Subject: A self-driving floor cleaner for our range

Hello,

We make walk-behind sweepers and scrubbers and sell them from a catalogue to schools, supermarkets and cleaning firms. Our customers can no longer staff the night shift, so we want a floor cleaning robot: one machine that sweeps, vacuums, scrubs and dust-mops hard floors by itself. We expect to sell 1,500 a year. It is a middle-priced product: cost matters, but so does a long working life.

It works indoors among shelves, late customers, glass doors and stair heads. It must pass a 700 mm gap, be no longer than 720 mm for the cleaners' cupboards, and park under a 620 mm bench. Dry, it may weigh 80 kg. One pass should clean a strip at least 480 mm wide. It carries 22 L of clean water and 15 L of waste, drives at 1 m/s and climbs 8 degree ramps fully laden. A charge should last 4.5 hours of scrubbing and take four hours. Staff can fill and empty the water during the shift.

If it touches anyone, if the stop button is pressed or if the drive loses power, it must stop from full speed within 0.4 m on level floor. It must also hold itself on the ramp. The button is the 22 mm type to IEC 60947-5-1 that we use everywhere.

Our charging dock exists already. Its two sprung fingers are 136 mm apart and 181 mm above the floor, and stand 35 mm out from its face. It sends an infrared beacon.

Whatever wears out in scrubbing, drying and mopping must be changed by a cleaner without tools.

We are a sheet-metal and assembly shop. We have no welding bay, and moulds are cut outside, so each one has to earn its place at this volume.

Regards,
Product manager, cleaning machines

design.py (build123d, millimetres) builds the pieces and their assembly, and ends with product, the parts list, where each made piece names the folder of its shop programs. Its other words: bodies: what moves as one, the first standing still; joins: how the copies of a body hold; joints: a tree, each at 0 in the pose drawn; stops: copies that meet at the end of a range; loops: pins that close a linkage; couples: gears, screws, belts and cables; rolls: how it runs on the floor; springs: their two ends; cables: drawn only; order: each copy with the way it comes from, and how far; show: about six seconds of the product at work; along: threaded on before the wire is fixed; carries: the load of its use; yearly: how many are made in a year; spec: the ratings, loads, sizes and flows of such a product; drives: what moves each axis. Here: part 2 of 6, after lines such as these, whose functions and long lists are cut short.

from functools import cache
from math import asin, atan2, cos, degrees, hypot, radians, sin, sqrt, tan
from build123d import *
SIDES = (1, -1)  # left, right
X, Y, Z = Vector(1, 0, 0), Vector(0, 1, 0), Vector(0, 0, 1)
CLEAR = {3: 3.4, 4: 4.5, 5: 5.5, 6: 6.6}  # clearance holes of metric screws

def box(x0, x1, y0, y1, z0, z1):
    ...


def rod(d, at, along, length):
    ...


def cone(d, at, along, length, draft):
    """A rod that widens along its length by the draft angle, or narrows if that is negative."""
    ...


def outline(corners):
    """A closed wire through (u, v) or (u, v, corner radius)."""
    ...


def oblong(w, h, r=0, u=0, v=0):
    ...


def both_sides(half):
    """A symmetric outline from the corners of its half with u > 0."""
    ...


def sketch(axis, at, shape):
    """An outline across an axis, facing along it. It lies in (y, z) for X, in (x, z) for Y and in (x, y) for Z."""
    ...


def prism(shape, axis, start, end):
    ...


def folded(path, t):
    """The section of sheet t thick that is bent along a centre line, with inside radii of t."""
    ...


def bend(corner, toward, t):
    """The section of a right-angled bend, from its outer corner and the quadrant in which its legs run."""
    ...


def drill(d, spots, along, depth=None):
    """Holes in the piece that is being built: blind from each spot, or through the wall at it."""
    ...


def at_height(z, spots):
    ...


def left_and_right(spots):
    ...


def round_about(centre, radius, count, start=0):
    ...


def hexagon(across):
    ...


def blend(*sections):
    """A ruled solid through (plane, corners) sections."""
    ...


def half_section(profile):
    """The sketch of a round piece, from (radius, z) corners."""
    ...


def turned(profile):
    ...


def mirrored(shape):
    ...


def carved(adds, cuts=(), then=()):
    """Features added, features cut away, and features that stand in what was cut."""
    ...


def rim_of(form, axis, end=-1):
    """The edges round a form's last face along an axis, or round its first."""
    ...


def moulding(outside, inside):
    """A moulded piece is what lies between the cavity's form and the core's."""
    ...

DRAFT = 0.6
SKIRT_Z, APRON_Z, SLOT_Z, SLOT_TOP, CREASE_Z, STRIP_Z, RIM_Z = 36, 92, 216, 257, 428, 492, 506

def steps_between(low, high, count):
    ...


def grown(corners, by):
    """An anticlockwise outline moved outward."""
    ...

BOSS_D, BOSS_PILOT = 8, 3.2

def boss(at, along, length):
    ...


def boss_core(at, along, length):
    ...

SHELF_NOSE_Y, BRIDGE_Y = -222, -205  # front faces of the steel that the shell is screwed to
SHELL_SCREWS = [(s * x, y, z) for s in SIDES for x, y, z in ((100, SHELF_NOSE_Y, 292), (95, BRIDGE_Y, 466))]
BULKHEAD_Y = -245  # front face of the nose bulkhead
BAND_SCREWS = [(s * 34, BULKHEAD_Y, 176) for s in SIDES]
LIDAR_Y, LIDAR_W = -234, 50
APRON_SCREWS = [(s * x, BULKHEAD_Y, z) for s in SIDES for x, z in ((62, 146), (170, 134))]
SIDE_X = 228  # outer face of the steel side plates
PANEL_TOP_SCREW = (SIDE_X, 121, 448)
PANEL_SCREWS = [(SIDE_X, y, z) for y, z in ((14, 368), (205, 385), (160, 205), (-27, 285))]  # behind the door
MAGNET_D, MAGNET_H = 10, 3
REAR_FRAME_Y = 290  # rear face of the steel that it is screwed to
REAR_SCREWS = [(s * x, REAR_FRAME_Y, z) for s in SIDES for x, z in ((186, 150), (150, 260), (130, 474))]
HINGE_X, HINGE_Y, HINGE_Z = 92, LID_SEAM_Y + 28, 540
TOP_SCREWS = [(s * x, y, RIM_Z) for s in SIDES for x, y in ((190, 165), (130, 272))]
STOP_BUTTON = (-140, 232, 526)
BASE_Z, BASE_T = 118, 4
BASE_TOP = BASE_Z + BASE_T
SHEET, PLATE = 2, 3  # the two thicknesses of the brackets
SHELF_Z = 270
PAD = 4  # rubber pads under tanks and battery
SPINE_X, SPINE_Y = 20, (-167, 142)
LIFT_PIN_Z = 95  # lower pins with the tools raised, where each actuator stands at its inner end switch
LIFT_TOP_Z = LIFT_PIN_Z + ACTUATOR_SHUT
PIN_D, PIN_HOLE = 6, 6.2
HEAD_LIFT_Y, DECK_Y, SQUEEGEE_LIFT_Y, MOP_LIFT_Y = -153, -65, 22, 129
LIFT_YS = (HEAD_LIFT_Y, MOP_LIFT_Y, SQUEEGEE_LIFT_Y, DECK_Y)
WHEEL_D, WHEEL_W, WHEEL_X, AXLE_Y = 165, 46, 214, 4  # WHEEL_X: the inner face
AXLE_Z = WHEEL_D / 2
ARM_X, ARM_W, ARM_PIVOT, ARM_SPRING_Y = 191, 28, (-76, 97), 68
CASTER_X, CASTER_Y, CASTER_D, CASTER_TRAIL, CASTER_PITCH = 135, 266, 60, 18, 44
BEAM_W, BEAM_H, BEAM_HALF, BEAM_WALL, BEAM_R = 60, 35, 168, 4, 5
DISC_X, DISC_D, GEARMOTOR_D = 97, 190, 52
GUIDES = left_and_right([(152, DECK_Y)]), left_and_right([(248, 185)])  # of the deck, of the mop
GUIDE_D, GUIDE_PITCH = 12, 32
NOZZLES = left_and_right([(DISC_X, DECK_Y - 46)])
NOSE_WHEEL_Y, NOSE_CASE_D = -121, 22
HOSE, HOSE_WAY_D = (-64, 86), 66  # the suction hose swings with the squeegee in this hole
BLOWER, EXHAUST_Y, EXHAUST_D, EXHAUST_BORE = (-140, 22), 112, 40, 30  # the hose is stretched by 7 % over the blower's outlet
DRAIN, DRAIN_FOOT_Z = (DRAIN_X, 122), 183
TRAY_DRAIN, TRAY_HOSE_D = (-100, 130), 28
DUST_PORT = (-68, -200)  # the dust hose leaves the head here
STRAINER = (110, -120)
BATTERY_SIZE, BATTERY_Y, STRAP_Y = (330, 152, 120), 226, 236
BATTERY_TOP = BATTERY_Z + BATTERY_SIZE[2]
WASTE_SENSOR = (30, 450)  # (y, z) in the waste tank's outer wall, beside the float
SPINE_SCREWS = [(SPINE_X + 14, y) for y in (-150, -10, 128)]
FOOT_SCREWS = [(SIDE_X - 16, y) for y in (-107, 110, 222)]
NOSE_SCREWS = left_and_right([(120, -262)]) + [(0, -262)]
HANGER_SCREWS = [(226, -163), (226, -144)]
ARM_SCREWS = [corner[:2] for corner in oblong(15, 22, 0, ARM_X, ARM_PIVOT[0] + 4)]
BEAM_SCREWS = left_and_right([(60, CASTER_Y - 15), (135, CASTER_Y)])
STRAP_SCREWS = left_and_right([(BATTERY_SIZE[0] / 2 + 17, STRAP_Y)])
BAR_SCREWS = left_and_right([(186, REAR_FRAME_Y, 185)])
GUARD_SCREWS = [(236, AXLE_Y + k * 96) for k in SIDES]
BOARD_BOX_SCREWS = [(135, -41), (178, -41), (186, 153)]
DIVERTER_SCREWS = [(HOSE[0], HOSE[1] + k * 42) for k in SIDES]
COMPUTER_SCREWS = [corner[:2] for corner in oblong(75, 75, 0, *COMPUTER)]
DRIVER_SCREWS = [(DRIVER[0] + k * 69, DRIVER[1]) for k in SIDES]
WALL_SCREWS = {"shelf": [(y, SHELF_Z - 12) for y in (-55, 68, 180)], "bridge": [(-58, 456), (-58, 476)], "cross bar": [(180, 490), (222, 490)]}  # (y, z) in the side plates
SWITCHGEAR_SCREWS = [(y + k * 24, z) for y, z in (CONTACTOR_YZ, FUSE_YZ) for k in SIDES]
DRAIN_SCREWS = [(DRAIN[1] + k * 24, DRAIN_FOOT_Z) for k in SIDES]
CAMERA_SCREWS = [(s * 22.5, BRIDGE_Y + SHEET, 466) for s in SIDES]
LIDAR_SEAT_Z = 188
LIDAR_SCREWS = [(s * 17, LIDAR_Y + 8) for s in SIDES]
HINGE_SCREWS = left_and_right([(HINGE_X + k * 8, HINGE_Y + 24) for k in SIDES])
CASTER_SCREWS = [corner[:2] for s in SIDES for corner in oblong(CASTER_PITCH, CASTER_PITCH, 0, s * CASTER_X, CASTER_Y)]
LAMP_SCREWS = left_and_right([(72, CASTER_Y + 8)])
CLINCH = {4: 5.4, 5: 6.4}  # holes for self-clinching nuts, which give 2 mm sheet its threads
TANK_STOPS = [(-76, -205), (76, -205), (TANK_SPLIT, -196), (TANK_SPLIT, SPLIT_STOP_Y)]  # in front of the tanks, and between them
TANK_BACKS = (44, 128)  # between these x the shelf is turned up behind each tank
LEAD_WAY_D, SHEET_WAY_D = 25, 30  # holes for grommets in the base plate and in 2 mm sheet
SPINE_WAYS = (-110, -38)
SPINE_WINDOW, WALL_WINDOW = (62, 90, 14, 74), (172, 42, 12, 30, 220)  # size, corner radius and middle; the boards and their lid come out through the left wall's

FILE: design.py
def side_plate(unit_screws):
    root, feet = BASE_TOP + 2 * SHEET, ((-125, -90), (96, 238))
    with BuildPart() as part:
        extrude(sketch("X", SIDE_X - SHEET, [(feet[0][0], root), (feet[0][1], root), (-72, 166, 20), (-40, 180, 20), (48, 180, 20), (80, 166, 20), (feet[1][0], root), (feet[1][1], root), (feet[1][1], 500, 8), (-85, 500, 8), (-85, 205, 10), (feet[0][0], 172, 10)]), SHEET)
        for y0, y1 in feet:
            extrude(sketch("Y", y0, bend((SIDE_X, BASE_TOP), (-1, 1), SHEET)), y1 - y0)
            extrude(sketch("Z", BASE_TOP, [(SIDE_X - 2 * SHEET, y0), (SIDE_X - 2 * SHEET, y1), (SIDE_X - 24, y1, 4), (SIDE_X - 24, y0, 4)]), SHEET)
        for window in (oblong(*WALL_WINDOW), oblong(165, 62, 15, 78, 320), oblong(110, 44, 15, 117, 412)):
            extrude(sketch("X", SIDE_X - SHEET, window), SHEET, mode=Mode.SUBTRACT)
        drill(CLEAR[5], at_height(BASE_TOP, FOOT_SCREWS), Z)
        drill(CLEAR[4], [(SIDE_X, y, z) for y, z in sum(WALL_SCREWS.values(), unit_screws)], X)
        drill(CLINCH[4], [PANEL_TOP_SCREW, *PANEL_SCREWS], X)
    return part.part


def make_left_side_plate():
    return side_plate(SWITCHGEAR_SCREWS)


def make_right_side_plate():
    """The waste tank's level sensor comes down its notch."""
    y, z = WASTE_SENSOR
    return carved([mirrored(side_plate(DRAIN_SCREWS))], [prism(oblong(28, 120, 13, y, z + 45), "X", -SIDE_X, SHEET - SIDE_X)])


def make_spine():
    """Two stand back to back, the second upside down; the lift actuators hang between them."""
    half, x = (SHELF_Z - BASE_TOP) / 2, SHEET / 2
    middle = BASE_TOP + half
    with BuildPart() as part:
        extrude(sketch("Y", SPINE_Y[0], folded([(23, x - half), (x, x - half), (x, half - x), (23, half - x)], SHEET)), SPINE_Y[1] - SPINE_Y[0])
        extrude(sketch("X", 0, oblong(*SPINE_WINDOW)), SHEET, mode=Mode.SUBTRACT)  # the leads cross here
        drill(SHEET_WAY_D, [(0, y, 0) for y in SPINE_WAYS], X)
        drill(PIN_HOLE, [(0, y, s * (LIFT_TOP_Z - middle)) for y in LIFT_YS for s in SIDES], X)
        drill(CLINCH[5], [(x - SPINE_X, y, s * half) for x, y in SPINE_SCREWS for s in SIDES], Z)
        drill(HOSE_WAY_D + 2, [(-HOSE[0] - SPINE_X, HOSE[1], half)], Z)  # the right spine stands on this flange, which is cut back round the suction hose
    return part.part


def tray(z, half, tabs, tab_drop, rear_half, rear_tabs, rear_drop):
    """Adds a steel tray between the side plates, with tabs at its sides and its back folded down."""
    inner, top = SIDE_X - SHEET, z + SHEET
    flat = inner - 2 * SHEET
    extrude(sketch("Z", z, both_sides([*half, (flat, tabs[0][0]), (flat, 236), (rear_half, REAR_FRAME_Y - 2 * SHEET)])), SHEET)
    for s in SIDES:
        for y0, y1 in tabs:
            extrude(sketch("Y", y0, bend((s * inner, top), (-s, -1), SHEET)), y1 - y0)
            extrude(sketch("X", s * (inner - 1) - 1, [(y0, z - SHEET), (y1, z - SHEET), (y1, top - tab_drop, 4), (y0, top - tab_drop, 4)]), SHEET)
    for x0, x1 in rear_tabs:
        extrude(sketch("X", x0, bend((REAR_FRAME_Y, top), (-1, -1), SHEET)), x1 - x0)
        extrude(sketch("Y", REAR_FRAME_Y - SHEET, [(x0, z - SHEET), (x1, z - SHEET), (x1, top - rear_drop, 4), (x0, top - rear_drop, 4)]), SHEET)


def make_shelf():
    nose, tail, back_top = 118, (134, 168), 322
    with BuildPart() as part:
        tray(SHELF_Z, [(nose, SHELF_NOSE_Y + 2 * SHEET), (nose + 4, SHELF_NOSE_Y + 16)], [(-82, -35), (22, 113), (129, 197)], 22, tail[1], [tail, (-tail[1], -tail[0])], 21)  # the walls' nuts pass between the tabs
        extrude(sketch("X", -nose, bend((SHELF_NOSE_Y, SHELF_Z), (1, 1), SHEET)), 2 * nose)
        extrude(sketch("Y", SHELF_NOSE_Y, both_sides([(nose, SHELF_Z + 2 * SHEET), (nose, 302, 5)])), SHEET)
        for x0, x1 in (TANK_BACKS, (-TANK_BACKS[1], -TANK_BACKS[0])):
            extrude(sketch("X", x0, bend((REAR_FRAME_Y, SHELF_Z), (-1, 1), SHEET)), x1 - x0)
            extrude(sketch("Y", REAR_FRAME_Y - SHEET, [(x0, SHELF_Z + 2 * SHEET), (x1, SHELF_Z + 2 * SHEET), (x1, back_top, 5), (x0, back_top, 5)]), SHEET)
        drill(58, at_height(SHELF_Z, [HOSE, BLOWER, STRAINER, DRAIN]), Z)
        drill(TRAY_HOSE_D + 2, at_height(SHELF_Z, [TRAY_DRAIN]), Z)
        drill(CLINCH[5], at_height(SHELF_Z, TANK_STOPS), Z)
        drill(CLEAR[5], at_height(SHELF_Z, left_and_right(SPINE_SCREWS)), Z)
        drill(CLEAR[4], at_height(SHELF_Z, COMPUTER_SCREWS + DIVERTER_SCREWS), Z)
        drill(CLINCH[4], at_height(SHELF_Z, DRIVER_SCREWS), Z)
        drill(CLINCH[4], left_and_right([(SIDE_X - SHEET, y, z) for y, z in WALL_SCREWS["shelf"]]), X)
        drill(CLINCH[4], [at for at in REAR_SCREWS if 200 < at[2] < 300], Y)
        drill(CLEAR[4], [at for at in SHELL_SCREWS if at[2] < 400], Y)
    return part.part


def make_cross_bar():
    with BuildPart() as part:
        tray(RIM_Z - SHEET, [(HINGE_X + 18, HINGE_Y + 6), (170, HINGE_Y - 3)], [(HINGE_Y - 3, 236)], 26, 150, [(-150, 150)], 42)
        extrude(sketch("Z", RIM_Z - SHEET, oblong(190, 60, 15, 0, 232)), SHEET, mode=Mode.SUBTRACT)
        drill(52, at_height(RIM_Z, [STOP_BUTTON]), Z)
        drill(CLINCH[4], at_height(RIM_Z, TOP_SCREWS + HINGE_SCREWS), Z)
        drill(CLINCH[4], left_and_right([(SIDE_X - SHEET, y, z) for y, z in WALL_SCREWS["cross bar"]]), X)
        drill(CLINCH[4], [at for at in REAR_SCREWS if at[2] > 400], Y)
    return part.part


def make_bridge():
    """Ties the side plates together in front of the tanks, and carries camera and front shell."""
    x, y = SIDE_X - 1.5 * SHEET, BRIDGE_Y + SHEET / 2
    with BuildPart() as part:
        extrude(sketch("Z", 446, folded([(x, -44), (x, -80), (122, y), (-122, y), (-x, -80), (-x, -44)], SHEET)), 40)
        drill(CLEAR[4], [at for at in SHELL_SCREWS if at[2] > 400], Y)
        drill(CLEAR[3], CAMERA_SCREWS, Y)
        drill(CLINCH[4], left_and_right([(x, *at) for at in WALL_SCREWS["bridge"]]), X)
    return part.part


def make_bulkhead():
    """Stands in the nose and carries apron, lower front and lidar."""
    foot, seat, root, back = 180, 44, BASE_TOP + 2 * SHEET, BULKHEAD_Y + 2 * SHEET
    with BuildPart() as part:
        extrude(sketch("Y", BULKHEAD_Y, both_sides([(foot, root), (foot, 143, 3), (84, 143), (72, 156, 3), (seat, 156, 3), (seat, LIDAR_SEAT_Z - 2 * SHEET)])), SHEET)
        extrude(sketch("X", -foot, bend((BULKHEAD_Y + SHEET, BASE_TOP), (-1, 1), SHEET)), 2 * foot)
        extrude(sketch("Z", BASE_TOP, both_sides([(foot, BULKHEAD_Y - SHEET), (foot, -256, 5), (150, -272, 5)])), SHEET)
        extrude(sketch("X", -seat, bend((BULKHEAD_Y, LIDAR_SEAT_Z), (1, -1), SHEET)), 2 * seat)
        extrude(sketch("Z", LIDAR_SEAT_Z - SHEET, both_sides([(seat, back), (seat, LIDAR_Y + 26, 5)])), SHEET)
        drill(CLEAR[4], APRON_SCREWS + BAND_SCREWS, Y)
        drill(CLINCH[4], at_height(BASE_TOP, NOSE_SCREWS), Z)
        drill(CLEAR[3], at_height(LIDAR_SEAT_Z, LIDAR_SCREWS), Z)
    return part.part


PAD_SQUEEZE = 0.4


def make_battery_tray():
    """Open at the back, where the battery slides out; the castor beam's screws hold it."""
    half, y, low, high = 150, BATTERY_SIZE[1] / 2 + SHEET / 2, SHEET / 2, 28
    with BuildPart() as part:
        extrude(sketch("X", -half, folded([(y, low), (-y, low), (-y, high)], SHEET)), 2 * half)
        drill(CLEAR[5], [(u, v - BATTERY_Y, 0) for u, v in BEAM_SCREWS], Z)
    return part.part


def make_battery_strap():
    """It stays in place: the battery slides under its pad."""
    x, low, high = BATTERY_SIZE[0] / 2 + 1.5 * SHEET + 0.5, BASE_TOP + SHEET / 2, BATTERY_TOP + PAD - PAD_SQUEEZE + SHEET / 2
    with BuildPart() as part:
        extrude(sketch("Y", -18, folded([(x + 24, low), (x, low), (x, high), (-x, high), (-x, low), (-x - 24, low)], SHEET)), 36)
        drill(CLEAR[5], [(at[0], 0, BASE_TOP) for at in STRAP_SCREWS], Z)
    return part.part


BAR_PAD_Y = BATTERY_Y + BATTERY_SIZE[1] / 2 + PAD - PAD_SQUEEZE


def make_battery_bar():
    """Presses the battery against the tray's wall, and comes off from behind."""
    x, foot, back = BATTERY_SIZE[0] / 2 + 5, REAR_FRAME_Y + SHEET / 2, BAR_PAD_Y + SHEET / 2
    with BuildPart() as part:
        extrude(sketch("Z", BAR_SCREWS[0][2] - 15, folded([(x + 28, foot), (x, foot), (x, back), (-x, back), (-x, foot), (-x - 28, foot)], SHEET)), 30)
        drill(CLEAR[4], BAR_SCREWS, Y)
    return part.part


PAD_SIZE, PAD_R = (120, 30), 5


def make_rubber_pad():
    with BuildPart() as part:
        extrude(sketch("Z", 0, oblong(*PAD_SIZE, PAD_R)), PAD)
    return part.part


BEAM_HOLES = [(5, BEAM_SCREWS, 1), (5, CASTER_SCREWS, -1), (4, LAMP_SCREWS, -1)]  # thread, places, top or bottom


def make_caster_beam():
    with BuildPart() as part:
        extrude(sketch("X", -BEAM_HALF, oblong(BEAM_W, BEAM_H, BEAM_R)), 2 * BEAM_HALF)
        extrude(sketch("X", -BEAM_HALF, oblong(BEAM_W - 2 * BEAM_WALL, BEAM_H - 2 * BEAM_WALL, BEAM_R - BEAM_WALL)), 2 * BEAM_HALF, mode=Mode.SUBTRACT)
        for d, spots, z in BEAM_HOLES:
            drill(d, [(x, y - CASTER_Y, z * BEAM_H / 2) for x, y in spots], Z * -z, BEAM_WALL + 1)
    return part.part


# ---------------------------------------------------------------- what parts wet from dry
THIN = 2  # wall of the inner mouldings
GUARD_X, GUARD_ARCH = (WHEEL_X - 7.5, 254), [(90, 0), (76, 36, 30), (40, 55.5, 40)]  # (y from the axle, height above the base plate)
BOARD_BOX, BOARD_BOX_H, BOARD_BOX_SILL = oblong(157, 181, 4, 122, 56), 78, 28
BOARD_LID_Z, BOARD_LID_LIP = BASE_TOP + BOARD_BOX_H, 6
BOARD_LID_SCREWS = [(194.5, y) for y in (0, 90)]


def foot_ear(at, root, z=0):
    """A flat ear for an M4 screw, which reaches along y to its wall."""
    way = 1 if at[1] > root else -1
    return prism([(at[0] - 6, root), (at[0] + 6, root), (at[0] + 6, at[1] + way * 6, 5), (at[0] - 6, at[1] + way * 6, 5)], "Z", z, z + THIN)


@cache
def wheel_guard_forms():
    """Closes the base plate's wheel opening over the tyre. The origin lies on the base plate, above the axle."""
    (inner, outer), high, ears = GUARD_X, GUARD_ARCH[-1][1], [(x, y - AXLE_Y) for x, y in GUARD_SCREWS]
    lean, arch = high * tan(radians(1)), both_sides(GUARD_ARCH)
    with BuildPart() as outside:
        extrude(sketch("X", inner, arch), outer - inner)
        add(prism([(inner, 0), (outer, 0), (outer - lean, high + 1), (inner + lean, high + 1)], "Y", -100, 100), mode=Mode.INTERSECT)
        add([foot_ear(at, at[1] * 0.91) for at in ears])
        drill(CLEAR[4], at_height(0, ears), Z, THIN)
    with BuildPart() as inside:
        extrude(sketch("X", inner, grown(arch, -THIN)), outer - inner + 1)
        extrude(sketch("X", inner, oblong(2 * (GUARD_ARCH[0][0] - 1.5 * THIN), 2 * THIN + 0.2)), outer - inner + 1)
        add(prism([(inner + THIN, -3), (outer + 1, -3), (outer + 1, high), (inner + THIN + lean, high)], "Y", -100, 100), mode=Mode.INTERSECT)
    return outside.part, inside.part


def make_wheel_guard():
    return moulding(*wheel_guard_forms())


def drafted(plan, z0, z1, draft=DRAFT):
    """A plan that is drawn from z0 to z1, and narrows on its way by the draft."""
    return blend((Plane.XY.offset(z0), plan), (Plane.XY.offset(z1), grown(plan, -abs(z1 - z0) * tan(radians(draft)))))


def lead_way(sill, outward, width):
    """A window that is open at the top. Its sides and its back lean, so that the mould shuts cleanly."""
    back = Plane(sill, x_dir=Z.cross(outward), z_dir=outward + Z * tan(radians(4)))
    return Solid.extrude(Face(back * outline(both_sides([(width / 2, 0, 5), (width / 2 + 3, BOARD_BOX_H - BOARD_BOX_SILL + 1)]))), outward * 10)


@cache
def board_box_forms():
    """Walls both boards in. The leads leave over a sill toward the spine, and over another toward the battery."""
    (x0, y0, _), _, (x1, y1, _), _ = BOARD_BOX
    sill, top = BASE_TOP + BOARD_BOX_SILL, BOARD_LID_Z + 1
    with BuildPart() as outside:
        add(drafted(BOARD_BOX, BASE_TOP, BOARD_LID_Z))
        add([foot_ear(at, y0 + 1 if at[1] < 0 else y1 - 1, BASE_TOP) for at in BOARD_BOX_SCREWS])
        add([lead_way((x0 + THIN + 1, (y0 + y1) / 2 + 1, sill), -X, y1 - y0 - 22), lead_way((x1 - 22, y1 - THIN - 1, sill), Y, 29)], mode=Mode.SUBTRACT)
        drill(CLEAR[4], at_height(BASE_TOP, BOARD_BOX_SCREWS), Z, THIN)
        add([boss_core((*at, BOARD_LID_Z), -Z, 12) for at in BOARD_LID_SCREWS], mode=Mode.SUBTRACT)
    with BuildPart() as inside:
        add(drafted(grown(BOARD_BOX, -THIN), BASE_TOP - 1, top))
        add([cone(BOSS_D - 0.5, (*at, BOARD_LID_Z - 14), Z, 16, DRAFT) for at in BOARD_LID_SCREWS], mode=Mode.SUBTRACT)
    return outside.part, inside.part


def make_board_box():
    return moulding(*board_box_forms())


@cache
def board_lid_forms():
    """Its lip sheds drips outside the box."""
    low, plan = BOARD_LID_Z - BOARD_LID_LIP, grown(BOARD_BOX, 0.4)
    with BuildPart() as outside:
        add(drafted(grown(plan, THIN), low, BOARD_LID_Z + THIN, 1))
        fillet(rim_of(outside, Axis.Z), 1.5 * THIN)
        drill(CLEAR[4], at_height(BOARD_LID_Z, BOARD_LID_SCREWS), Z, THIN)
    with BuildPart() as inside:
        add(drafted(plan, low - 1, BOARD_LID_Z, 1))
        fillet(rim_of(inside, Axis.Z), THIN / 2)
    return outside.part, inside.part


def make_board_lid():
    return moulding(*board_lid_forms())


# ---------------------------------------------------------------- sprung wheel arms
AXLE_D, AXLE_FLAT = 16, 7  # the hub motor's axle, and from its centre to its flat
CAP_W, CAP_T, CAP_L, CAP_PITCH, CAP_THREAD = 25, 10, 50, 34, 16  # flat bar: 155 MPa under two screws of 5 kN, which hold 39 N m on the flat
AXLE_NUT = (24, 8)  # ISO 4035 M16 x 1.5: across and high
BUSH_BORE, BUSH_D, BUSH_L, BUSH_FLANGE = 8, 10, 5, 15  # flanged polymer bush 8 x 10 x 5; 10 H7 seats
ARM_BUSH_BORE, ARM_BUSH_D, ARM_BUSH_L, ARM_BUSH_FLANGE = 10, 12, 12, 18
ARM_FORK = ARM_W + 2.8  # inside the bracket: the arm, two bush flanges and 0.8 of end play
ARM_TRAVEL = 4  # degrees
SPRING_SEAT_Z, TAIL_Z = 76, 68
ARM_NOSE_Y = -103
WHEEL_SPRING = dict(wire=4, outer=28, active_coils=4, free_length=47.5, fitted_length=BASE_Z - SPRING_SEAT_Z)
SPACER_D, SPACER_BORE, SPACER_L = 17, 8.2, 10
BUMP_Y = 14  # here the arm's hump meets the base plate
BUMP_Z = ARM_PIVOT[1] + (BASE_Z - ARM_PIVOT[1] - (BUMP_Y - ARM_PIVOT[0]) * sin(radians(ARM_TRAVEL))) / cos(radians(ARM_TRAVEL))
ARM_OUTLINE = [(ARM_NOSE_Y, 87, 6), (-34, AXLE_Z - 6, 10), (AXLE_Y - AXLE_D / 2, AXLE_Z - 6), (AXLE_Y - AXLE_D / 2, AXLE_Z + AXLE_D / 2, AXLE_D / 2), (AXLE_Y + AXLE_D / 2, AXLE_Z + AXLE_D / 2, AXLE_D / 2), (AXLE_Y + AXLE_D / 2, AXLE_Z - 6),
               (AXLE_Y + 32, AXLE_Z - 6, 5.5), (AXLE_Y + 38, TAIL_Z, 5), (ARM_SPRING_Y + 15, TAIL_Z, 2), (ARM_SPRING_Y + 15, SPRING_SEAT_Z, 2), (ARM_SPRING_Y - 20, SPRING_SEAT_Z, 5.5), (ARM_SPRING_Y - 23, 96, 8), (BUMP_Y, BUMP_Z), (BUMP_Y - 10, BUMP_Z, 4), (-20, 102, 20),
               (ARM_NOSE_Y + 10, 110, 5.5), (ARM_NOSE_Y + 8, BASE_Z), (ARM_NOSE_Y, BASE_Z, 1)]
CAP_SCREWS = [(AXLE_Y + k * CAP_PITCH / 2, AXLE_Z - AXLE_FLAT - CAP_T) for k in SIDES]


def make_wheel_arm():
    """Its nose rests under the base plate until a bump lifts the wheel."""
    with BuildPart() as part:
        extrude(sketch("X", -ARM_W / 2, ARM_OUTLINE), ARM_W)
        drill(ARM_BUSH_D, [(-ARM_W / 2, *ARM_PIVOT)], X, ARM_W)
        drill(6, [(0, y, AXLE_Z - 6) for y, _ in CAP_SCREWS], Z, CAP_THREAD)
        drill(6, [(0, ARM_SPRING_Y, SPRING_SEAT_Z)], -Z, 12)
    return part.part


def make_axle_cap():
    with BuildPart() as part:
        extrude(sketch("Z", 0, oblong(CAP_W, CAP_L)), CAP_T)
        drill(CLEAR[6], [(0, k * CAP_PITCH / 2, 0) for k in SIDES], Z, CAP_T)
    return part.part


def yoke(inside, span, drop, pivot_d, screws, t=PLATE):
    """Adds a U that hangs under the base plate; its origin is the pivot's middle."""
    x, top = (inside + t) / 2, drop - t / 2
    extrude(sketch("Y", span[0], folded([(x, -12), (x, top), (-x, top), (-x, -12)], t)), span[1] - span[0])
    extrude(sketch("X", -inside, [(span[0], -12, 10), (span[1], -12, 10), (span[1], drop + 1), (span[0], drop + 1)]), 2 * inside, mode=Mode.INTERSECT)
    drill(pivot_d, [(s * x, 0, 0) for s in SIDES], X)
    drill(5, at_height(top, screws), Z)


def make_arm_bracket():
    with BuildPart() as part:
        yoke(ARM_FORK, (-16, 24), BASE_Z - ARM_PIVOT[1], ARM_BUSH_BORE, [(x - ARM_X, y - ARM_PIVOT[0]) for x, y in ARM_SCREWS], BASE_T)
    return part.part


# clevis pins: diameter, grip, and the groove and thickness of the DIN 6799 clip
ARM_PIN, LONG_PIN, SHORT_PIN = (9.97, ARM_FORK + 2 * BASE_T + 0.3, 8, 1), (5.95, 2 * (SPINE_X + SHEET) + 0.3, 4, 0.7), (5.95, 14.3, 4, 0.7)
PIN_HEAD, PIN_TAIL, CLIP_PLAY = 2, 3.5, 0.1


def clevis_pin(d, grip, groove, clip):
    r, end, beyond = d / 2, -grip - PIN_TAIL, -grip - clip - CLIP_PLAY
    with BuildPart() as part:
        revolve(half_section([(0, PIN_HEAD), (round(r) + 1.5, PIN_HEAD), (round(r) + 1.5, 0), (r, 0), (r, -grip), (groove / 2, -grip), (groove / 2, beyond), (r, beyond), (r, end + 0.5), (r - 0.5, end), (0, end)]), Axis.Z)
    return part.part


def make_arm_pin():
    return clevis_pin(*ARM_PIN)


def make_long_pin():
    return clevis_pin(*LONG_PIN)


def make_short_pin():
    return clevis_pin(*SHORT_PIN)


def make_spacer():
    """Stands the head's links off, and centres the springs of wheels and squeegee."""
    with BuildPart() as part:
        revolve(half_section([(SPACER_BORE / 2, 0), (SPACER_D / 2, 0), (SPACER_D / 2, SPACER_L - 0.5), (SPACER_D / 2 - 0.5, SPACER_L), (SPACER_BORE / 2, SPACER_L)]), Axis.Z)
    return part.part


def coil(wire, outer, fitted_length, **_):
    with BuildPart() as part:
        revolve(half_section(oblong(wire, fitted_length, 0, (outer - wire) / 2, fitted_length / 2)), Axis.Z)
    return part.part


def make_wheel_spring():
    return coil(**WHEEL_SPRING)


# ---------------------------------------------------------------- sweeping head
ROLLER_Y, ROLLER_Z, ROLLER_D, ROLLER_ENDS = -218, 56, 70, (-214, 226)
ROLLER_L, ROLLER_MIDDLE = ROLLER_ENDS[1] - ROLLER_ENDS[0], sum(ROLLER_ENDS) / 2
HEX_SHAFT, HEX_END, SHOULDER_D, JOURNAL_D, SHAFT_HALF = 12, -240, 11, 7.99, 253
CHEEK_X, HOOD_TOP, HOOD_FRONT, HOOD_REAR = 244, 97, -270, -172
HANGER_X = 259
LINK_L, LINK_T, LINK_R = 68, 4, 9
LINK_PIVOTS = [(-99, 48), (-126, 77)]  # (y, z) on the hangers: lower, upper
HEAD_PIVOTS = [(y - LINK_L, z) for y, z in LINK_PIVOTS]
TUFT_PRESS = 2  # the head stands on its gauge wheels with new tufts pressed in so far
HEAD_DROP = ROLLER_Z - ROLLER_D / 2 + TUFT_PRESS
HEAD_RAISE = 3
HEAD_PIN_Z = LIFT_PIN_Z - HEAD_RAISE
BLOCK_X, BLOCK_WALL, BLOCK_SPLIT_Z = 262, 2.5, 65
BLOCK_OUTLINE = [(-263, 44, 3), (-254, 34.5, 4), (ROLLER_Y, 31), (-205, 31), (-203, 29.5), (-178, 29.5, 3), (-178, 77, 12), (-190, 88.5, 12), (-263, 88.5, 3)]
CAP_SIZE, CAP_Z, CAP_DEPTH = (44, 23), 65, 18
HOUSING_D, HOUSING_PILOT, HOUSING_BORE, BEARING_D, BEARING_X = 44, 26, 18, 21.99, 246  # a 608 bearing is pressed in
BLOCK_SCREWS = [(ROLLER_Y + k * 15, CAP_Z) for k in SIDES]
# The belt drives the roller at its right end, 24 mm from the bearing; the motor lies behind the hood
PULLEY_TEETH, BELT_PITCH, BELT_W = (45, 15), 3, 6  # HTD 3M
BELT_SPAN, BELT_TILT, BELT_X = 79.7, 21, -225
BELT_TAKE_UP = (-3, 1)  # the motor slides this far in its slots
MOTOR_D, MOTOR_L, MOTOR_PILOT, MOTOR_PCD = 50, 34, 14, 25
STANDOFF_L, STANDOFFS = 22, [(-249, 80), (-156, 35)]  # (y, z); they carry the motor bracket on the hood's cheek
CASE_X = STANDOFF_L + PLATE - CHEEK_X  # the bracket's outer face, on which the belt's case lies
MOTOR_FACE_X = CASE_X + PLATE
CASE_R, CASE_DEPTH, CASE_WALL, PULLEY_HUB = (26, 19.5), 13, 1.4, 20
# As the tufts wear, the gauge wheels move back to the next hole, which sets the head 1.5 mm lower: 5 mm of the tufts are used
GAUGE_D, GAUGE_W, GAUGE_PITCH, GAUGE_STEP = 30, 11.4, 10, 1.5
GAUGE_HOLES = [(-134 + k * GAUGE_PITCH, HEAD_DROP + GAUGE_D / 2 + k * GAUGE_STEP) for k in range(3)]
LUG_REACH = HEAD_LIFT_Y - HOOD_REAR
LUG_SCREWS = [(13, -11), (25, -11)]  # (x, z) from the pin
LIP_SCREWS = left_and_right([(x, HOOD_REAR, 80) for x in (50, 150)])
DUCT_SCREWS = [(x, -227) for x in (-160, 0, 170)]
REAR_WALL_Z = 35
BOX_HALF, BOX_NOSE_Y, BOX_CORNER_Y, BOX_WALL = 222, -312, -293, 2.5
BOX_MAGNETS = left_and_right([(28, HOOD_FRONT, 75), (205, HOOD_FRONT, 75)])
BOX_FLOOR = [(HOOD_FRONT, 42.5), (BOX_NOSE_Y - 4, 44)]  # (y, z) of its underside
BOX_ROOF = [(HOOD_FRONT, 88), (BOX_CORNER_Y + 1, 87)]  # and of its top
GRIP_W, GRIP_Y, GRIP_Z = 88, -300, 81  # a step in the middle of that top, for the fingers


def on_drive(along, across=0):
    """(y, z) of a point, from the roller's axis along the belt and across it."""
    c, s = cos(radians(BELT_TILT)), sin(radians(BELT_TILT))
    return ROLLER_Y + along * c - across * s, ROLLER_Z + along * s + across * c


def drive_plane(x, along=0):
    """Looks outward from the right end; its own x runs along the belt."""
    return Plane((x, *on_drive(along)), x_dir=(0, cos(radians(BELT_TILT)), sin(radians(BELT_TILT))), z_dir=-X)


MOTOR_SCREWS = round_about((0, 0), MOTOR_PCD / 2, 3, 60)
CASE_SCREWS = (29, 46)  # along the belt, between its strands


def make_hood():
    z, span, side = HOOD_TOP - PLATE, 232, (HOOD_FRONT + 2 * PLATE + 3, HOOD_REAR - 2 * PLATE - 6)
    root, flat, rear, tail = HOOD_TOP - 2 * PLATE, CHEEK_X - 2 * PLATE, HOOD_REAR - 2 * PLATE, GAUGE_HOLES[-1][0] + 9
    cheek = [(side[0], root), (side[0], 45, 4), (-251, 35, 4), (-200, 30.5), (tail, 30.5, 7), (tail, GAUGE_HOLES[-1][1] + 8, 7), (-146, 58, 10), (-160, 60, 8), (side[1], 76, 6), (side[1], root)]
    lip = both_sides([(span, root), (span, 68, 4), (220, 68, 3), (220, 40, 5), (194, 40, 5), (194, 80, 4), (39, 80, 4), (39, 66, 4), (17, 66, 4), (17, 80, 4)])  # tongues for the litter box's magnets, open between them
    wall = [(span, root), (span, REAR_WALL_Z, 5), (ROLLER_ENDS[0], REAR_WALL_Z, 1), (ROLLER_ENDS[0], root)]
    roof = [(span, HOOD_FRONT + 2 * PLATE), (span, side[0]), (flat, side[0]), (flat, side[1]), (span, side[1]), (span, rear), (ROLLER_ENDS[0], rear)]
    roof += [(ROLLER_ENDS[0], -192, 2), (-span - 2, -192, 2), (-span - 2, side[1]), *((-x, y) for x, y in roof[3::-1])]  # notched over the belt
    with BuildPart() as part:
        extrude(sketch("Z", z, roof), PLATE)
        for s in SIDES:
            extrude(sketch("Y", side[0], bend((s * CHEEK_X, HOOD_TOP), (-s, -1), PLATE)), side[1] - side[0])
            extrude(sketch("X", s * (CHEEK_X - PLATE / 2) - PLATE / 2, cheek), PLATE)
        for y, way, edge in ((HOOD_FRONT, 1, lip), (HOOD_REAR, -1, wall)):
            extrude(sketch("X", edge[-1][0], bend((y, HOOD_TOP), (way, -1), PLATE)), span - edge[-1][0])
            extrude(sketch("Y", y + (way - 1) * PLATE / 2, edge), PLATE)
        for x in steps_between(-160, 170, 5):  # the dust goes up through these slots
            extrude(sketch("Z", z, oblong(54, 14, 5, x, -193)), PLATE, mode=Mode.SUBTRACT)
        drill(HOUSING_PILOT + 0.2, left_and_right([(CHEEK_X, ROLLER_Y, ROLLER_Z)]), X)
        extrude(sketch("X", -CHEEK_X, oblong(14, 24, 0, ROLLER_Y, ROLLER_Z - 14)), 2 * CHEEK_X, mode=Mode.SUBTRACT)  # the roller's way in
        for d, spots in ((5, HEAD_PIVOTS[:1]), (6, HEAD_PIVOTS[1:] + GAUGE_HOLES), (4, BLOCK_SCREWS)):
            drill(d, left_and_right([(CHEEK_X, *at) for at in spots]), X)
        drill(CLEAR[4], [(-CHEEK_X, *at) for at in STANDOFFS], X)
        drill(4, at_height(HOOD_TOP, DUCT_SCREWS), Z)
        drill(4, [(x, HOOD_REAR, HEAD_PIN_Z + z) for x, z in LUG_SCREWS], Y)
        drill(CLEAR[4], LIP_SCREWS, Y)
    return part.part


@cache
def make_left_hanger():
    """The slanted plate that hangs from the chassis and carries both links."""
    (y, z), radius, root, span = LINK_PIVOTS[0], 21, BASE_Z - 2 * PLATE, (-172, -135)
    slant = (Vector(*LINK_PIVOTS[1]) - Vector(y, z)).normalized()
    across = slant.cross(Z)
    end = [Vector(y, z) - slant * radius + across * k * radius for k in (-1, 1)]
    rise = lambda p, to_y: (to_y, p.Y + (to_y - p.X) * slant.Y / slant.X)
    with BuildPart() as part:
        extrude(sketch("X", HANGER_X, [(span[0], root), (*rise(end[0], span[0]), 10), (end[0].X, end[0].Y, radius), (end[1].X, end[1].Y, radius), (*rise(end[1], -124), 6), (span[1], root - 3), (span[1], root)]), PLATE)
        extrude(sketch("Y", span[0], bend((HANGER_X + PLATE, BASE_Z), (-1, -1), PLATE)), span[1] - span[0])
        extrude(sketch("Z", BASE_Z - PLATE, [(HANGER_X - PLATE, span[0]), (HANGER_X - PLATE, span[1]), (216, span[1], 4), (216, span[0], 4)]), PLATE)
        drill(6, [(HANGER_X, *at) for at in LINK_PIVOTS], X)
        drill(5, at_height(BASE_Z, HANGER_SCREWS), Z)
    return part.part


def make_right_hanger():
    return carved([mirrored(make_left_hanger())])


def make_link():
    with BuildPart() as part:
        with BuildSketch():
            with Locations((LINK_L / 2, 0)):
                SlotCenterToCenter(LINK_L, 2 * LINK_R)
            with Locations((0, 0), (LINK_L, 0)):
                Circle(BUSH_D / 2, mode=Mode.SUBTRACT)
        extrude(amount=LINK_T)
    return part.part


def make_pivot_flag():
    """Keeps the lower link on its stud."""
    with BuildPart() as part:
        with BuildSketch():
            Circle(8.5)
            with Locations((0, 10)):
                RectangleRounded(11, 18, 1.5)
            Circle(CLEAR[5] / 2, mode=Mode.SUBTRACT)
        extrude(amount=PLATE)
    return part.part


STUD_D, STUD_L = 7.95, SPACER_L + BUSH_L + 0.6

def make_pivot_stud():
    with BuildPart() as part:
        revolve(half_section([(CLEAR[5] / 2, 0), (SPACER_D / 2, 0), (SPACER_D / 2, SPACER_L), (STUD_D / 2, SPACER_L), (STUD_D / 2, STUD_L - 0.3), (STUD_D / 2 - 0.3, STUD_L), (CLEAR[5] / 2, STUD_L)]), Axis.Z)
    return part.part


def cup(plan, x0, x1, wall=0, draft=1.0):
    """A drafted cup's outside, or with wall its inside, open toward x0."""
    start = x0 - bool(wall)
    return blend((Plane.YZ.offset(start), grown(plan, -wall)), (Plane.YZ.offset(x1 - wall), grown(plan, -wall - (x1 - wall - start) * tan(radians(draft)))))


@cache
def end_block_forms():
    rim = oblong(CAP_SIZE[0] - 3, CAP_SIZE[1] - 3.2, 4.4, ROLLER_Y, CAP_Z)
    with BuildPart() as outside:
        add(cup(BLOCK_OUTLINE, CHEEK_X + 0.3, BLOCK_X))
        extrude(sketch("X", BLOCK_X - 1, rim), 4)  # the cap grips this rim
        extrude(sketch("X", BLOCK_X, grown(rim, -1.3)), 4, mode=Mode.SUBTRACT)
        extrude(sketch("X", BLOCK_X - 0.6, oblong(24, 1, 0, -253, BLOCK_SPLIT_Z)), 1, mode=Mode.SUBTRACT)
        extrude(sketch("X", BLOCK_X - 0.6, oblong(1, BLOCK_SPLIT_Z - 30, 0, -242, BLOCK_SPLIT_Z / 2 + 15)), 1, mode=Mode.SUBTRACT)
        extrude(sketch("X", BLOCK_X - 0.6, [(-252, 83), (-200, 83, 14), (-184, 67), (-183, 67.7), (-199.5, 84, 15), (-252, 84)]), 1, mode=Mode.SUBTRACT)
        extrude(sketch("X", CHEEK_X, oblong(1.8, 1, 0, BLOCK_OUTLINE[0][0], BLOCK_SPLIT_Z)), BLOCK_X - CHEEK_X, mode=Mode.SUBTRACT)  # the line runs on across the front
        drill(CLEAR[4], [(BLOCK_X, *at) for at in BLOCK_SCREWS], X)
    with BuildPart() as inside:
        add(cup([(y, z, *(max(r, BLOCK_WALL + 2) for r in radius)) for y, z, *radius in BLOCK_OUTLINE], CHEEK_X + 0.3, BLOCK_X, BLOCK_WALL))
        fillet(rim_of(inside, Axis.X), BLOCK_WALL / 2)
        add(rod(HOUSING_D + 0.2, (BLOCK_X - BLOCK_WALL, ROLLER_Y, ROLLER_Z), -X, 2))  # the bearing housing's seat
        extrude(sketch("X", CHEEK_X - 1, oblong(35, 31, 0, -184, 80)), 8, taper=3.5)  # the upper link comes out here
        add(blend(*((Plane.YZ.offset(x), [(-266 + k, 42 - k), (-258 - k, 33 + k), (-251 - k, 39 + k), (-259 + k, 47 - k)]) for x, k in ((CHEEK_X - 1, -0.2), (BLOCK_X - 6, 0.4)))))  # dirt and water leave by this notch
    return outside.part, inside.part


@cache
def make_left_end_block():
    return moulding(*end_block_forms())


def make_right_end_block():
    return carved([mirrored(make_left_end_block())])


@cache
def block_cap_forms():
    forms = []
    for wall in (0, 2):
        with BuildPart() as form:
            add(cup(oblong(*CAP_SIZE, 6), 0, CAP_DEPTH, wall))
            fillet(form.faces().sort_by(Axis.X)[-1].edges(), 4 - wall)
        forms.append(form.part)
    return forms


def make_block_cap():
    return moulding(*block_cap_forms())


def box_form(wall=0):
    front = BOX_NOSE_Y + wall
    half, corner, back = BOX_HALF - wall, BOX_CORNER_Y + wall, HOOD_FRONT + bool(wall)
    with BuildPart() as form:
        with BuildSketch(Plane.XY.offset(35)) as plan:
            with BuildLine():
                ThreePointArc((2 - half, corner), (0, front), (half - 2, corner))
                Polyline((half - 2, corner), (half, back), (-half, back), (2 - half, corner))
            make_face()
            fillet(plan.vertices().filter_by(lambda v: v.Y < back - 5), 5 - wall)
        extrude(amount=60)
        extrude(sketch("X", -240, [(back, BOX_FLOOR[0][1] + wall), (back, BOX_ROOF[0][1] - wall), (BOX_ROOF[1][0], BOX_ROOF[1][1] - wall, 20), (BOX_FLOOR[1][0], 79 - wall), (BOX_FLOOR[1][0], BOX_FLOOR[1][1] + wall)]), 480, mode=Mode.INTERSECT)
        add(blend(*((Plane.XZ.offset(-y), oblong(GRIP_W + 2 * (wall + k), 20 + 2 * (wall + k), 2 + wall, 0, GRIP_Z + 10)) for y, k in ((GRIP_Y + wall, 0), (BOX_NOSE_Y - 4, 0.4)))), mode=Mode.SUBTRACT)
    return form.part


@cache
def litter_box_forms():
    with BuildPart() as inside:
        add(box_form(BOX_WALL))
        fillet(inside.edges().filter_by_position(Axis.Y, BOX_NOSE_Y, HOOD_FRONT), BOX_WALL / 2)
        add([cone(MAGNET_D + 3, Vector(at) - Y * 0.3, -Y, 40, DRAFT) for at in BOX_MAGNETS], mode=Mode.SUBTRACT)
        add([rod(MAGNET_D + 0.1, Vector(at) + Y, -Y, MAGNET_H + 1) for at in BOX_MAGNETS])
        add([cone(MAGNET_D - 1, at, -Y, 36 if abs(at[0]) < 100 else 21, -DRAFT) for at in BOX_MAGNETS])
    return box_form(), inside.part


def make_litter_box():
    return moulding(*litter_box_forms())


LIP_SIZE, LIP_T = (436, 22), 4


def make_litter_lip():
    """A dam that stands across the box's mouth keeps the litter in."""
    with BuildPart() as part:
        extrude(sketch("Z", 0, oblong(*LIP_SIZE, 1)), LIP_T)
    return part.part


# The roller throws coarse litter overhead: back onto the floor lip, up its scroll, along the roof, and off the deflector down into the box
# What is finer goes under the lip, and the blower draws it up behind the scroll into the waste tank: 20 L/s through 4.5 x 435 mm is 10 m/s
SCROLL_R, SCROLL_GAP = ROLLER_D / 2 + 1.5, 4.5  # the lip's foot stays this far off the floor
SCROLL_FRONT, SCROLL_BACK, SCROLL_RIBS, SCROLL_RIB_Z = -204, HOOD_REAR - PLATE, 8, (48, 66)
SCROLL_TOE = ROLLER_Y + sqrt(SCROLL_R**2 - (ROLLER_Z - HEAD_DROP - SCROLL_GAP) ** 2) + 0.8  # its front edge is cut back, and blunt
FLAP_SIZE, FLAP_T, FLAP_Z = (ROLLER_L - 6, 22.5), 2, HEAD_DROP - 1


@cache
def floor_lip_forms():
    """A stiff scroll, whose ribs and bosses stand on the hood's rear wall."""
    (x0, x1), foot, roof = ROLLER_ENDS, HEAD_DROP + SCROLL_GAP, HOOD_TOP - PLATE
    rib = lambda x, low, high, lean: blend(*((Plane.XZ.offset(-y), oblong(1.6 + k, high - low + lean * k, 0, x, (low + high) / 2)) for y, k in ((SCROLL_BACK, 0), (SCROLL_FRONT, 0.7))))
    with BuildPart() as outside:
        add(rod(2 * (SCROLL_R + THIN), (x0, ROLLER_Y, ROLLER_Z), X, ROLLER_L))
        add(box(x0, x1, SCROLL_FRONT, SCROLL_FRONT + THIN, ROLLER_Z, roof))  # shuts against the roof
        add([rib(x, *SCROLL_RIB_Z, 1) for x in steps_between(x0, x1, SCROLL_RIBS + 1)[1:-1]])
        add([rib(x, foot + 1, roof - 0.4, 1) for x in (x0 + 1.5, x1 - 1.5)])  # these close its ends
        add([boss(at, -Y, 8) for at in (Vector(at) - Y * PLATE for at in LIP_SCREWS)])
        extrude(sketch("X", x0, [(SCROLL_FRONT, foot), (SCROLL_BACK, foot), (SCROLL_BACK, roof, PLATE + 0.5), (SCROLL_FRONT, roof)]), ROLLER_L, mode=Mode.INTERSECT)
        add([boss_core(Vector(at) - Y * PLATE, -Y, 11) for at in LIP_SCREWS], mode=Mode.SUBTRACT)
    return outside.part, carved([rod(2 * SCROLL_R, (x0 - 8, ROLLER_Y, ROLLER_Z), X, ROLLER_L + 16), box(x0 - 8, x1 + 8, SCROLL_FRONT - 1, SCROLL_TOE, foot - 8, ROLLER_Z)])


def make_floor_lip():
    return moulding(*floor_lip_forms())


def make_floor_flap():
    """Hangs flat from the hood's rear wall, trails on the floor and shuts the suction slot from behind."""
    with BuildPart() as part:
        extrude(sketch("Z", 0, oblong(*FLAP_SIZE, 1)), FLAP_T)
    return part.part


DEFLECTOR = [(0, -14), (20, 0), (PLATE, 0), (0, -PLATE)]  # (y, z) from the hood's front inside corner


def make_deflector():
    with BuildPart() as part:
        extrude(sketch("X", ROLLER_ENDS[0], DEFLECTOR), ROLLER_L)
    return part.part


def belt_loop(big, small):
    """Round both pulleys, with the roller at the origin and the motor along +x."""
    u = (big - small) / BELT_SPAN
    v = sqrt(1 - u * u)
    a, b, c, d = (big * u, big * v), (big * u, -big * v), (BELT_SPAN + small * u, -small * v), (BELT_SPAN + small * u, small * v)
    return Wire([Edge.make_three_point_arc(a, (-big, 0), b), Edge.make_line(b, c), Edge.make_three_point_arc(c, (BELT_SPAN + small, 0), d), Edge.make_line(d, a)])


@cache
def belt_case_forms():
    """A tray that lies on the motor bracket, over belt and pulleys. The origin lies on the roller's axis."""
    def tray_form(wall, start):
        return Solid.make_loft([Pos(0, 0, z) * belt_loop(*(r - wall - z * tan(radians(1)) for r in CASE_R)) for z in (start, CASE_DEPTH - wall)], ruled=True)

    with BuildPart() as outside:
        add(tray_form(0, 0))
        fillet(rim_of(outside, Axis.Z), 1.5 * CASE_WALL)
        drill(PULLEY_HUB + 2, [(0, 0, CASE_DEPTH)], -Z, CASE_WALL)
        add([cone(CLEAR[3], (along, 0, 0), Z, CASE_DEPTH, DRAFT) for along in CASE_SCREWS], mode=Mode.SUBTRACT)
    with BuildPart() as inside:
        add(tray_form(CASE_WALL, -1))
        add([cone(6.2, (along, 0, 0), Z, CASE_DEPTH, 1) for along in CASE_SCREWS], mode=Mode.SUBTRACT)
        fillet(inside.faces().sort_by(Axis.Z)[-1].edges(), CASE_WALL / 2)
    return outside.part, inside.part


def make_belt_case():
    return moulding(*belt_case_forms())


DUCT_H, DUCT_PLAN, DUCT_SPIGOT_Z = 16, oblong(396, 42, 6, 5, DUST_PORT[1]), 153


@cache
def dust_duct_forms():
    """Lies on the hood and gathers the air from the slots in its roof"""
    top = HOOD_TOP + DUCT_H
    with BuildPart() as outside:
        add(drafted(DUCT_PLAN, HOOD_TOP, top, 1))
        fillet(rim_of(outside, Axis.Z), 1.5 * THIN)
        add(cone(PIPE_D + 0.6, (*DUST_PORT, top), Z, DUCT_SPIGOT_Z - top, -0.5))
        fillet(outside.edges(Select.LAST).sort_by(Axis.Z)[0], THIN / 2)
        add([foot_ear(at, DUCT_PLAN[0][1] + 1, HOOD_TOP) for at in DUCT_SCREWS])
        drill(CLEAR[4], at_height(HOOD_TOP, DUCT_SCREWS), Z, THIN)
    with BuildPart() as inside:
        add(drafted(grown(DUCT_PLAN, -THIN), HOOD_TOP - 1, top - THIN, 1))
        fillet(rim_of(inside, Axis.Z), THIN / 2)
        add(cone(PIPE_D + 0.6 - 2 * THIN, (*DUST_PORT, top - 3), Z, DUCT_SPIGOT_Z - top + 4, -0.5))
    return outside.part, inside.part


def make_dust_duct():
    return moulding(*dust_duct_forms())


SHAFT_SHOULDER = 0.1 - BEARING_X  # bears on the right bearing's inner ring


def make_roller_shaft():
    """Hexagon bar drives the brushes and carries the pulley; its ends are turned for the bearings."""
    r, step = JOURNAL_D / 2, SHOULDER_D / 2
    with BuildPart() as part:
        extrude(sketch("Z", HEX_END, hexagon(HEX_SHAFT)), ROLLER_ENDS[1] - HEX_END)
        revolve(half_section([(0, -SHAFT_HALF), (r - 0.5, -SHAFT_HALF), (r, 0.5 - SHAFT_HALF), (r, SHAFT_SHOULDER), (step, SHAFT_SHOULDER), (step, HEX_END), (r, HEX_END), (r, SHAFT_HALF - 0.5), (r - 0.5, SHAFT_HALF), (0, SHAFT_HALF)]), Axis.Z)
    return part.part


GUARD_D, GUARD_T, GUARD_HUB, GUARD_SEAT, GUARD_L = 50, 3, 12, 7, BEARING_X - ROLLER_ENDS[1] - 0.3  # pressed on the journal, between brush and bearing


@cache
def hair_guard_forms():
    bore = JOURNAL_D / 2 - 0.08
    outside = turned([(0, 0), (GUARD_D / 2, 0), (GUARD_D / 2 - 0.05, GUARD_T, 1), (GUARD_HUB / 2 + 0.3, GUARD_T, 0.6), (GUARD_HUB / 2, GUARD_L), (0, GUARD_L)])
    return outside, turned([(0, -1), (bore + 0.6, -1), (bore + 0.4, GUARD_L - GUARD_SEAT), (bore, GUARD_L - GUARD_SEAT), (bore, GUARD_L + 1), (0, GUARD_L + 1)])


def make_hair_guard():
    return moulding(*hair_guard_forms())


HOUSING_L, PILOT_L, SEAT_DEPTH = BLOCK_X - BLOCK_WALL - CHEEK_X, 2.5, BEARING_X + 7 - CHEEK_X


def make_bearing_housing():
    with BuildPart() as part:
        revolve(half_section([(BEARING_D / 2 + 0.5, -PILOT_L), (HOUSING_PILOT / 2 - 0.3, -PILOT_L), (HOUSING_PILOT / 2, 0.3 - PILOT_L), (HOUSING_PILOT / 2, 0), (HOUSING_D / 2, 0), (HOUSING_D / 2, HOUSING_L), (HOUSING_BORE / 2, HOUSING_L), (HOUSING_BORE / 2, SEAT_DEPTH), (BEARING_D / 2, SEAT_DEPTH), (BEARING_D / 2, 0.5 - PILOT_L)]), Axis.Z)
        drill(CLEAR[4], [(y - ROLLER_Y, z - ROLLER_Z, 0) for y, z in BLOCK_SCREWS], Z, HOUSING_L)
    return part.part


def make_motor_bracket():
    """A flat plate that carries the motor and closes the belt's case from inside."""
    (y0, z0), (y1, z1), motor = *STANDOFFS, on_drive(BELT_SPAN)
    low, reach = ROLLER_Z - CASE_R[0], MOTOR_D / 2 - 2
    edge = [(y0 - 7, z0 + 8, 6), (y0 - 7, z0 - 8, 6), (ROLLER_Y - 26, low, 24), (y1 + 9, z1 - 6, 6), (y1 + 10, 56, 8), (motor[0] + reach, 66, 14), (motor[0] + reach, motor[1] + reach, 18), (-166, motor[1] + reach - 4, 12), (-196, 90, 20)]
    take_up = BELT_TAKE_UP[1] - BELT_TAKE_UP[0]
    with BuildPart() as part:
        extrude(sketch("X", CASE_X, edge), PLATE)
        for d, (along, across) in ((MOTOR_PILOT + 0.4, (0, 0)), *((CLEAR[3], at) for at in MOTOR_SCREWS)):
            extrude(drive_plane(MOTOR_FACE_X, BELT_SPAN) * Face(outline(oblong(d + take_up, d, d / 2, along + sum(BELT_TAKE_UP) / 2, across))), PLATE, -X, mode=Mode.SUBTRACT)
        for d, spots in ((PULLEY_HUB + 2, [on_drive(0)]), (4, STANDOFFS), (3, map(on_drive, CASE_SCREWS))):
            drill(d, [(CASE_X, *at) for at in spots], X)
    return part.part


def make_wall_lug():
    """For the head and the mop: screwed to an upright wall, LUG_REACH from the pin."""
    y = PLATE / 2 - LUG_REACH
    with BuildPart() as part:
        extrude(sketch("Z", -18, folded([(32, y), (0, y), (0, 9)], PLATE)), 27)
        extrude(sketch("X", -2, [(-LUG_REACH, -18), (-12, -18), (9, -7, 8), (9, 9, 8), (-LUG_REACH, 9)]), 36, mode=Mode.INTERSECT)
        drill(PIN_HOLE, [(0, 0, 0)], X)
        drill(CLEAR[4], [(x, y, z) for x, z in LUG_SCREWS], Y)
    return part.part


# ---------------------------------------------------------------- scrub deck
DECK_TOP, DECK_DROP = 59, 24
LUG_H = LIFT_PIN_Z - DECK_TOP
FOOT_LUG_SCREWS = [(16, -8), (16, 8)]  # (x, y) from the pin
GEARMOTOR_PCD, GEARMOTOR_PILOT = 42, 30
HUB_HEX, HUB_Z, HUB_L, HUB_BORE = 22, 40, 13, 12
HUB_KEYWAY = (4.08, 7.8)  # DIN 6885, sliding fit D10 on the 4 mm key: width, and depth from the axis
GUIDE_L, GUIDE_THREAD = 165, 14
DECK_SPRING = dict(wire=1.6, outer=19, active_coils=9, free_length=102, fitted_length=BASE_Z - DECK_TOP)


def make_foot_lug():
    """For the deck and the squeegee: stands on a plate, LUG_H under the pin."""
    z = PLATE / 2 - LUG_H
    with BuildPart() as part:
        extrude(sketch("Y", -15, folded([(22.5, z), (0, z), (0, 9)], PLATE)), 30)
        extrude(sketch("X", -2, [(-15, -LUG_H), (15, -LUG_H), (15, 12 - LUG_H), (8, 9, 6), (-8, 9, 6), (-15, 12 - LUG_H)]), 30, mode=Mode.INTERSECT)
        drill(PIN_HOLE, [(0, 0, 0)], X)
        drill(CLEAR[4], at_height(z, FOOT_LUG_SCREWS), Z)
    return part.part


GEARMOTOR_SCREWS = [at for s in SIDES for at in round_about((s * DISC_X, DECK_Y), GEARMOTOR_PCD / 2, 4, 45)]


def make_deck_plate():
    with BuildPart() as part:
        with BuildSketch(Plane.XY.offset(DECK_TOP - PLATE)):
            with Locations(*left_and_right([(DISC_X, DECK_Y)])):
                Circle(DISC_D / 2 + 1)
            with Locations((0, DECK_Y)):
                Rectangle(2 * DISC_X, 104)
            with Locations((0, DECK_Y + 102), (0, DECK_Y - 102)):
                RectangleRounded(84, 100, 10, mode=Mode.SUBTRACT)
            with Locations((0, NOSE_WHEEL_Y)):
                RectangleRounded(30, 46, 8, mode=Mode.SUBTRACT)
        extrude(amount=PLATE)
        for d, spots in ((GEARMOTOR_PILOT + 0.3, left_and_right([(DISC_X, DECK_Y)])), (CLEAR[5], GEARMOTOR_SCREWS), (CLEAR[6], GUIDES[0]), (6, NOZZLES), (4, [(x, DECK_Y + y) for x, y in FOOT_LUG_SCREWS])):
            drill(d, at_height(DECK_TOP, spots), Z)
    return part.part


def make_guide_rod():
    r = GUIDE_D / 2
    with BuildPart() as part:
        revolve(half_section([(0, 0), (r - 0.3, 0), (r, 0.3), (r, GUIDE_L - 1), (r - 1, GUIDE_L), (0, GUIDE_L)]), Axis.Z)
        drill(6, [(0, 0, 0)], Z, GUIDE_THREAD)
    return part.part


def make_disc_hub():
    """Keyed to the gearmotor's shaft; its hexagon drives the brush, whose magnet clings to its face."""
    with BuildPart() as part:
        extrude(sketch("Z", 0, hexagon(HUB_HEX)), HUB_L)
        drill(HUB_BORE, [(0, 0, 0)], Z, HUB_L)
        extrude(sketch("Z", 0, oblong(HUB_KEYWAY[1], HUB_KEYWAY[0], 0, HUB_KEYWAY[1] / 2, 0)), HUB_L, mode=Mode.SUBTRACT)
    return part.part


def make_deck_spring():
    return coil(**DECK_SPRING)


# ---------------------------------------------------------------- squeegee, drawn level as it works
SQUEEGEE_RAISE = 8.4  # degrees
SQUEEGEE_HALF, SQUEEGEE_TOP, SWING_Y, SWING = 198, 38, 48, 15  # wider than the discs; its corners swing 3 mm clear of the wheels
BOW_R, BOW_Y = 916, 77  # the front blade's middle line: its radius, and its y in the middle
BOW_CENTRE, BOW_ANGLE = BOW_Y - BOW_R, degrees(asin(SQUEEGEE_HALF / BOW_R))
BLADE_T, BLADE_TOP, BLADE_GRIP, BLADE_PITCH, BLADE_SQUEEZE = 3, 34, 12, 20, 0.3
BLADES = {"front": 0, "rear": BLADE_PITCH}  # behind that line
STRAPS = {"front": -(BLADE_T + SHEET) / 2, "rear": BLADE_PITCH + (BLADE_T + SHEET) / 2}
BOLT_ANGLES, BOLT_Z = steps_between(-10.5, 10.5, 5), BLADE_TOP - BLADE_GRIP / 2  # each bolt passes both straps, both blades and the holder
END_WALL_Z = 6
# Holder, blades, straps and bolts are one cassette, 34 mm high. It clings to the body by magnets, is pulled down off two pegs
# at either end of the raised squeegee, and slides out on the floor between tyre and mop, under the 36 mm skirt.
MAGNET_ANGLES, PEG_ANGLES, PEG_D, PEG_L = (-11.5, 0, 11.5), (-8.4, 8.4), 5, 4
RIB_FACE, RIB_BACK = BLADE_T / 2 - BLADE_SQUEEZE, BLADE_T / 2 + 2.8  # from a blade's middle line
TRAIL_HALF, TRAIL_Z, TRAIL_WEB = 29, SQUEEGEE_TOP + 1, (5, 84)
TRAIL_LUG_Y = 20
TRAIL_CASTER, TRAIL_WHEEL_D, TRAIL_CASTER_TRAIL = (-12, 21), 25, 8  # it swivels all round behind the discs
TRAIL_AXLE_Z = 2 + TRAIL_WHEEL_D / 2  # the castor stands once the blades have folded over by 3 mm
SPRING_HOOKS = [(TRAIL_HALF, 30, 57), (92, 76, 57)]  # on the arm, on the squeegee: level, so that the hook stays on its post
CENTRING_SPRING = dict(wire=0.9, outer=9, active_coils=34, free_length=48, fitted_length=round((Vector(SPRING_HOOKS[1]) - Vector(SPRING_HOOKS[0])).length - 3))
SQUEEGEE_SPRING = dict(wire=2.2, outer=25, active_coils=9, free_length=108, fitted_length=53)  # raised 104 N; down 61 N, or 48 N on the blades
SPRING_NUT = (16, 8)  # across and high
SPIGOT_TOP = 62
STOP_REACH = 18
SWING_STOP = ((TRAIL_HALF + 2.95 + STOP_REACH * sin(radians(SWING))) / cos(radians(SWING)), SWING_Y + STOP_REACH)  # these buttressed posts meet the arm


def on_bow(angle, behind=0, z=0):
    """A place on the bow whose y points backward across the blades."""
    return Pos(0, BOW_CENTRE, z) * Rot(0, 0, angle) * Pos(0, BOW_R + behind, 0)


def bow_band(inner, outer, z0, z1, angle=BOW_ANGLE, draft=0):
    """A band between two distances behind the front blade's middle line, which narrows downward by the draft."""
    lean = (z1 - z0) * tan(radians(draft))
    section = Face(Plane.YZ * outline([(BOW_R + inner + lean, z0), (BOW_R + outer - lean, z0), (BOW_R + outer, z1), (BOW_R + inner, z1)]))
    return Solid.revolve(section.rotate(Axis.Z, -angle), 2 * angle, Axis.Z).translate((0, BOW_CENTRE, 0))


def bolt_holes():
    return [on_bow(angle, 0, BOLT_Z) * rod(CLEAR[4], (0, -10, 0), Y, BLADE_PITCH + 20) for angle in BOLT_ANGLES]


def cross_wall(angle, aside, t, span, low):
    """A drafted wall across the bow, under the body's top."""
    lean, sizes = 2 * (BLADE_TOP - low) * tan(radians(DRAFT)), (t, span)
    return on_bow(angle, BLADE_PITCH / 2) * blend((Plane.XY.offset(low), oblong(t - lean, span - lean, 0, aside)), (Plane.XY.offset(BLADE_TOP), oblong(*sizes, 0, aside)))


def between_blades(angle, z):
    return on_bow(angle, BLADE_PITCH / 2, z).position


HOLDER_GATE = on_bow(1, (RIB_FACE + RIB_BACK) / 2, BLADE_TOP).position  # a dimple in the body takes its stub
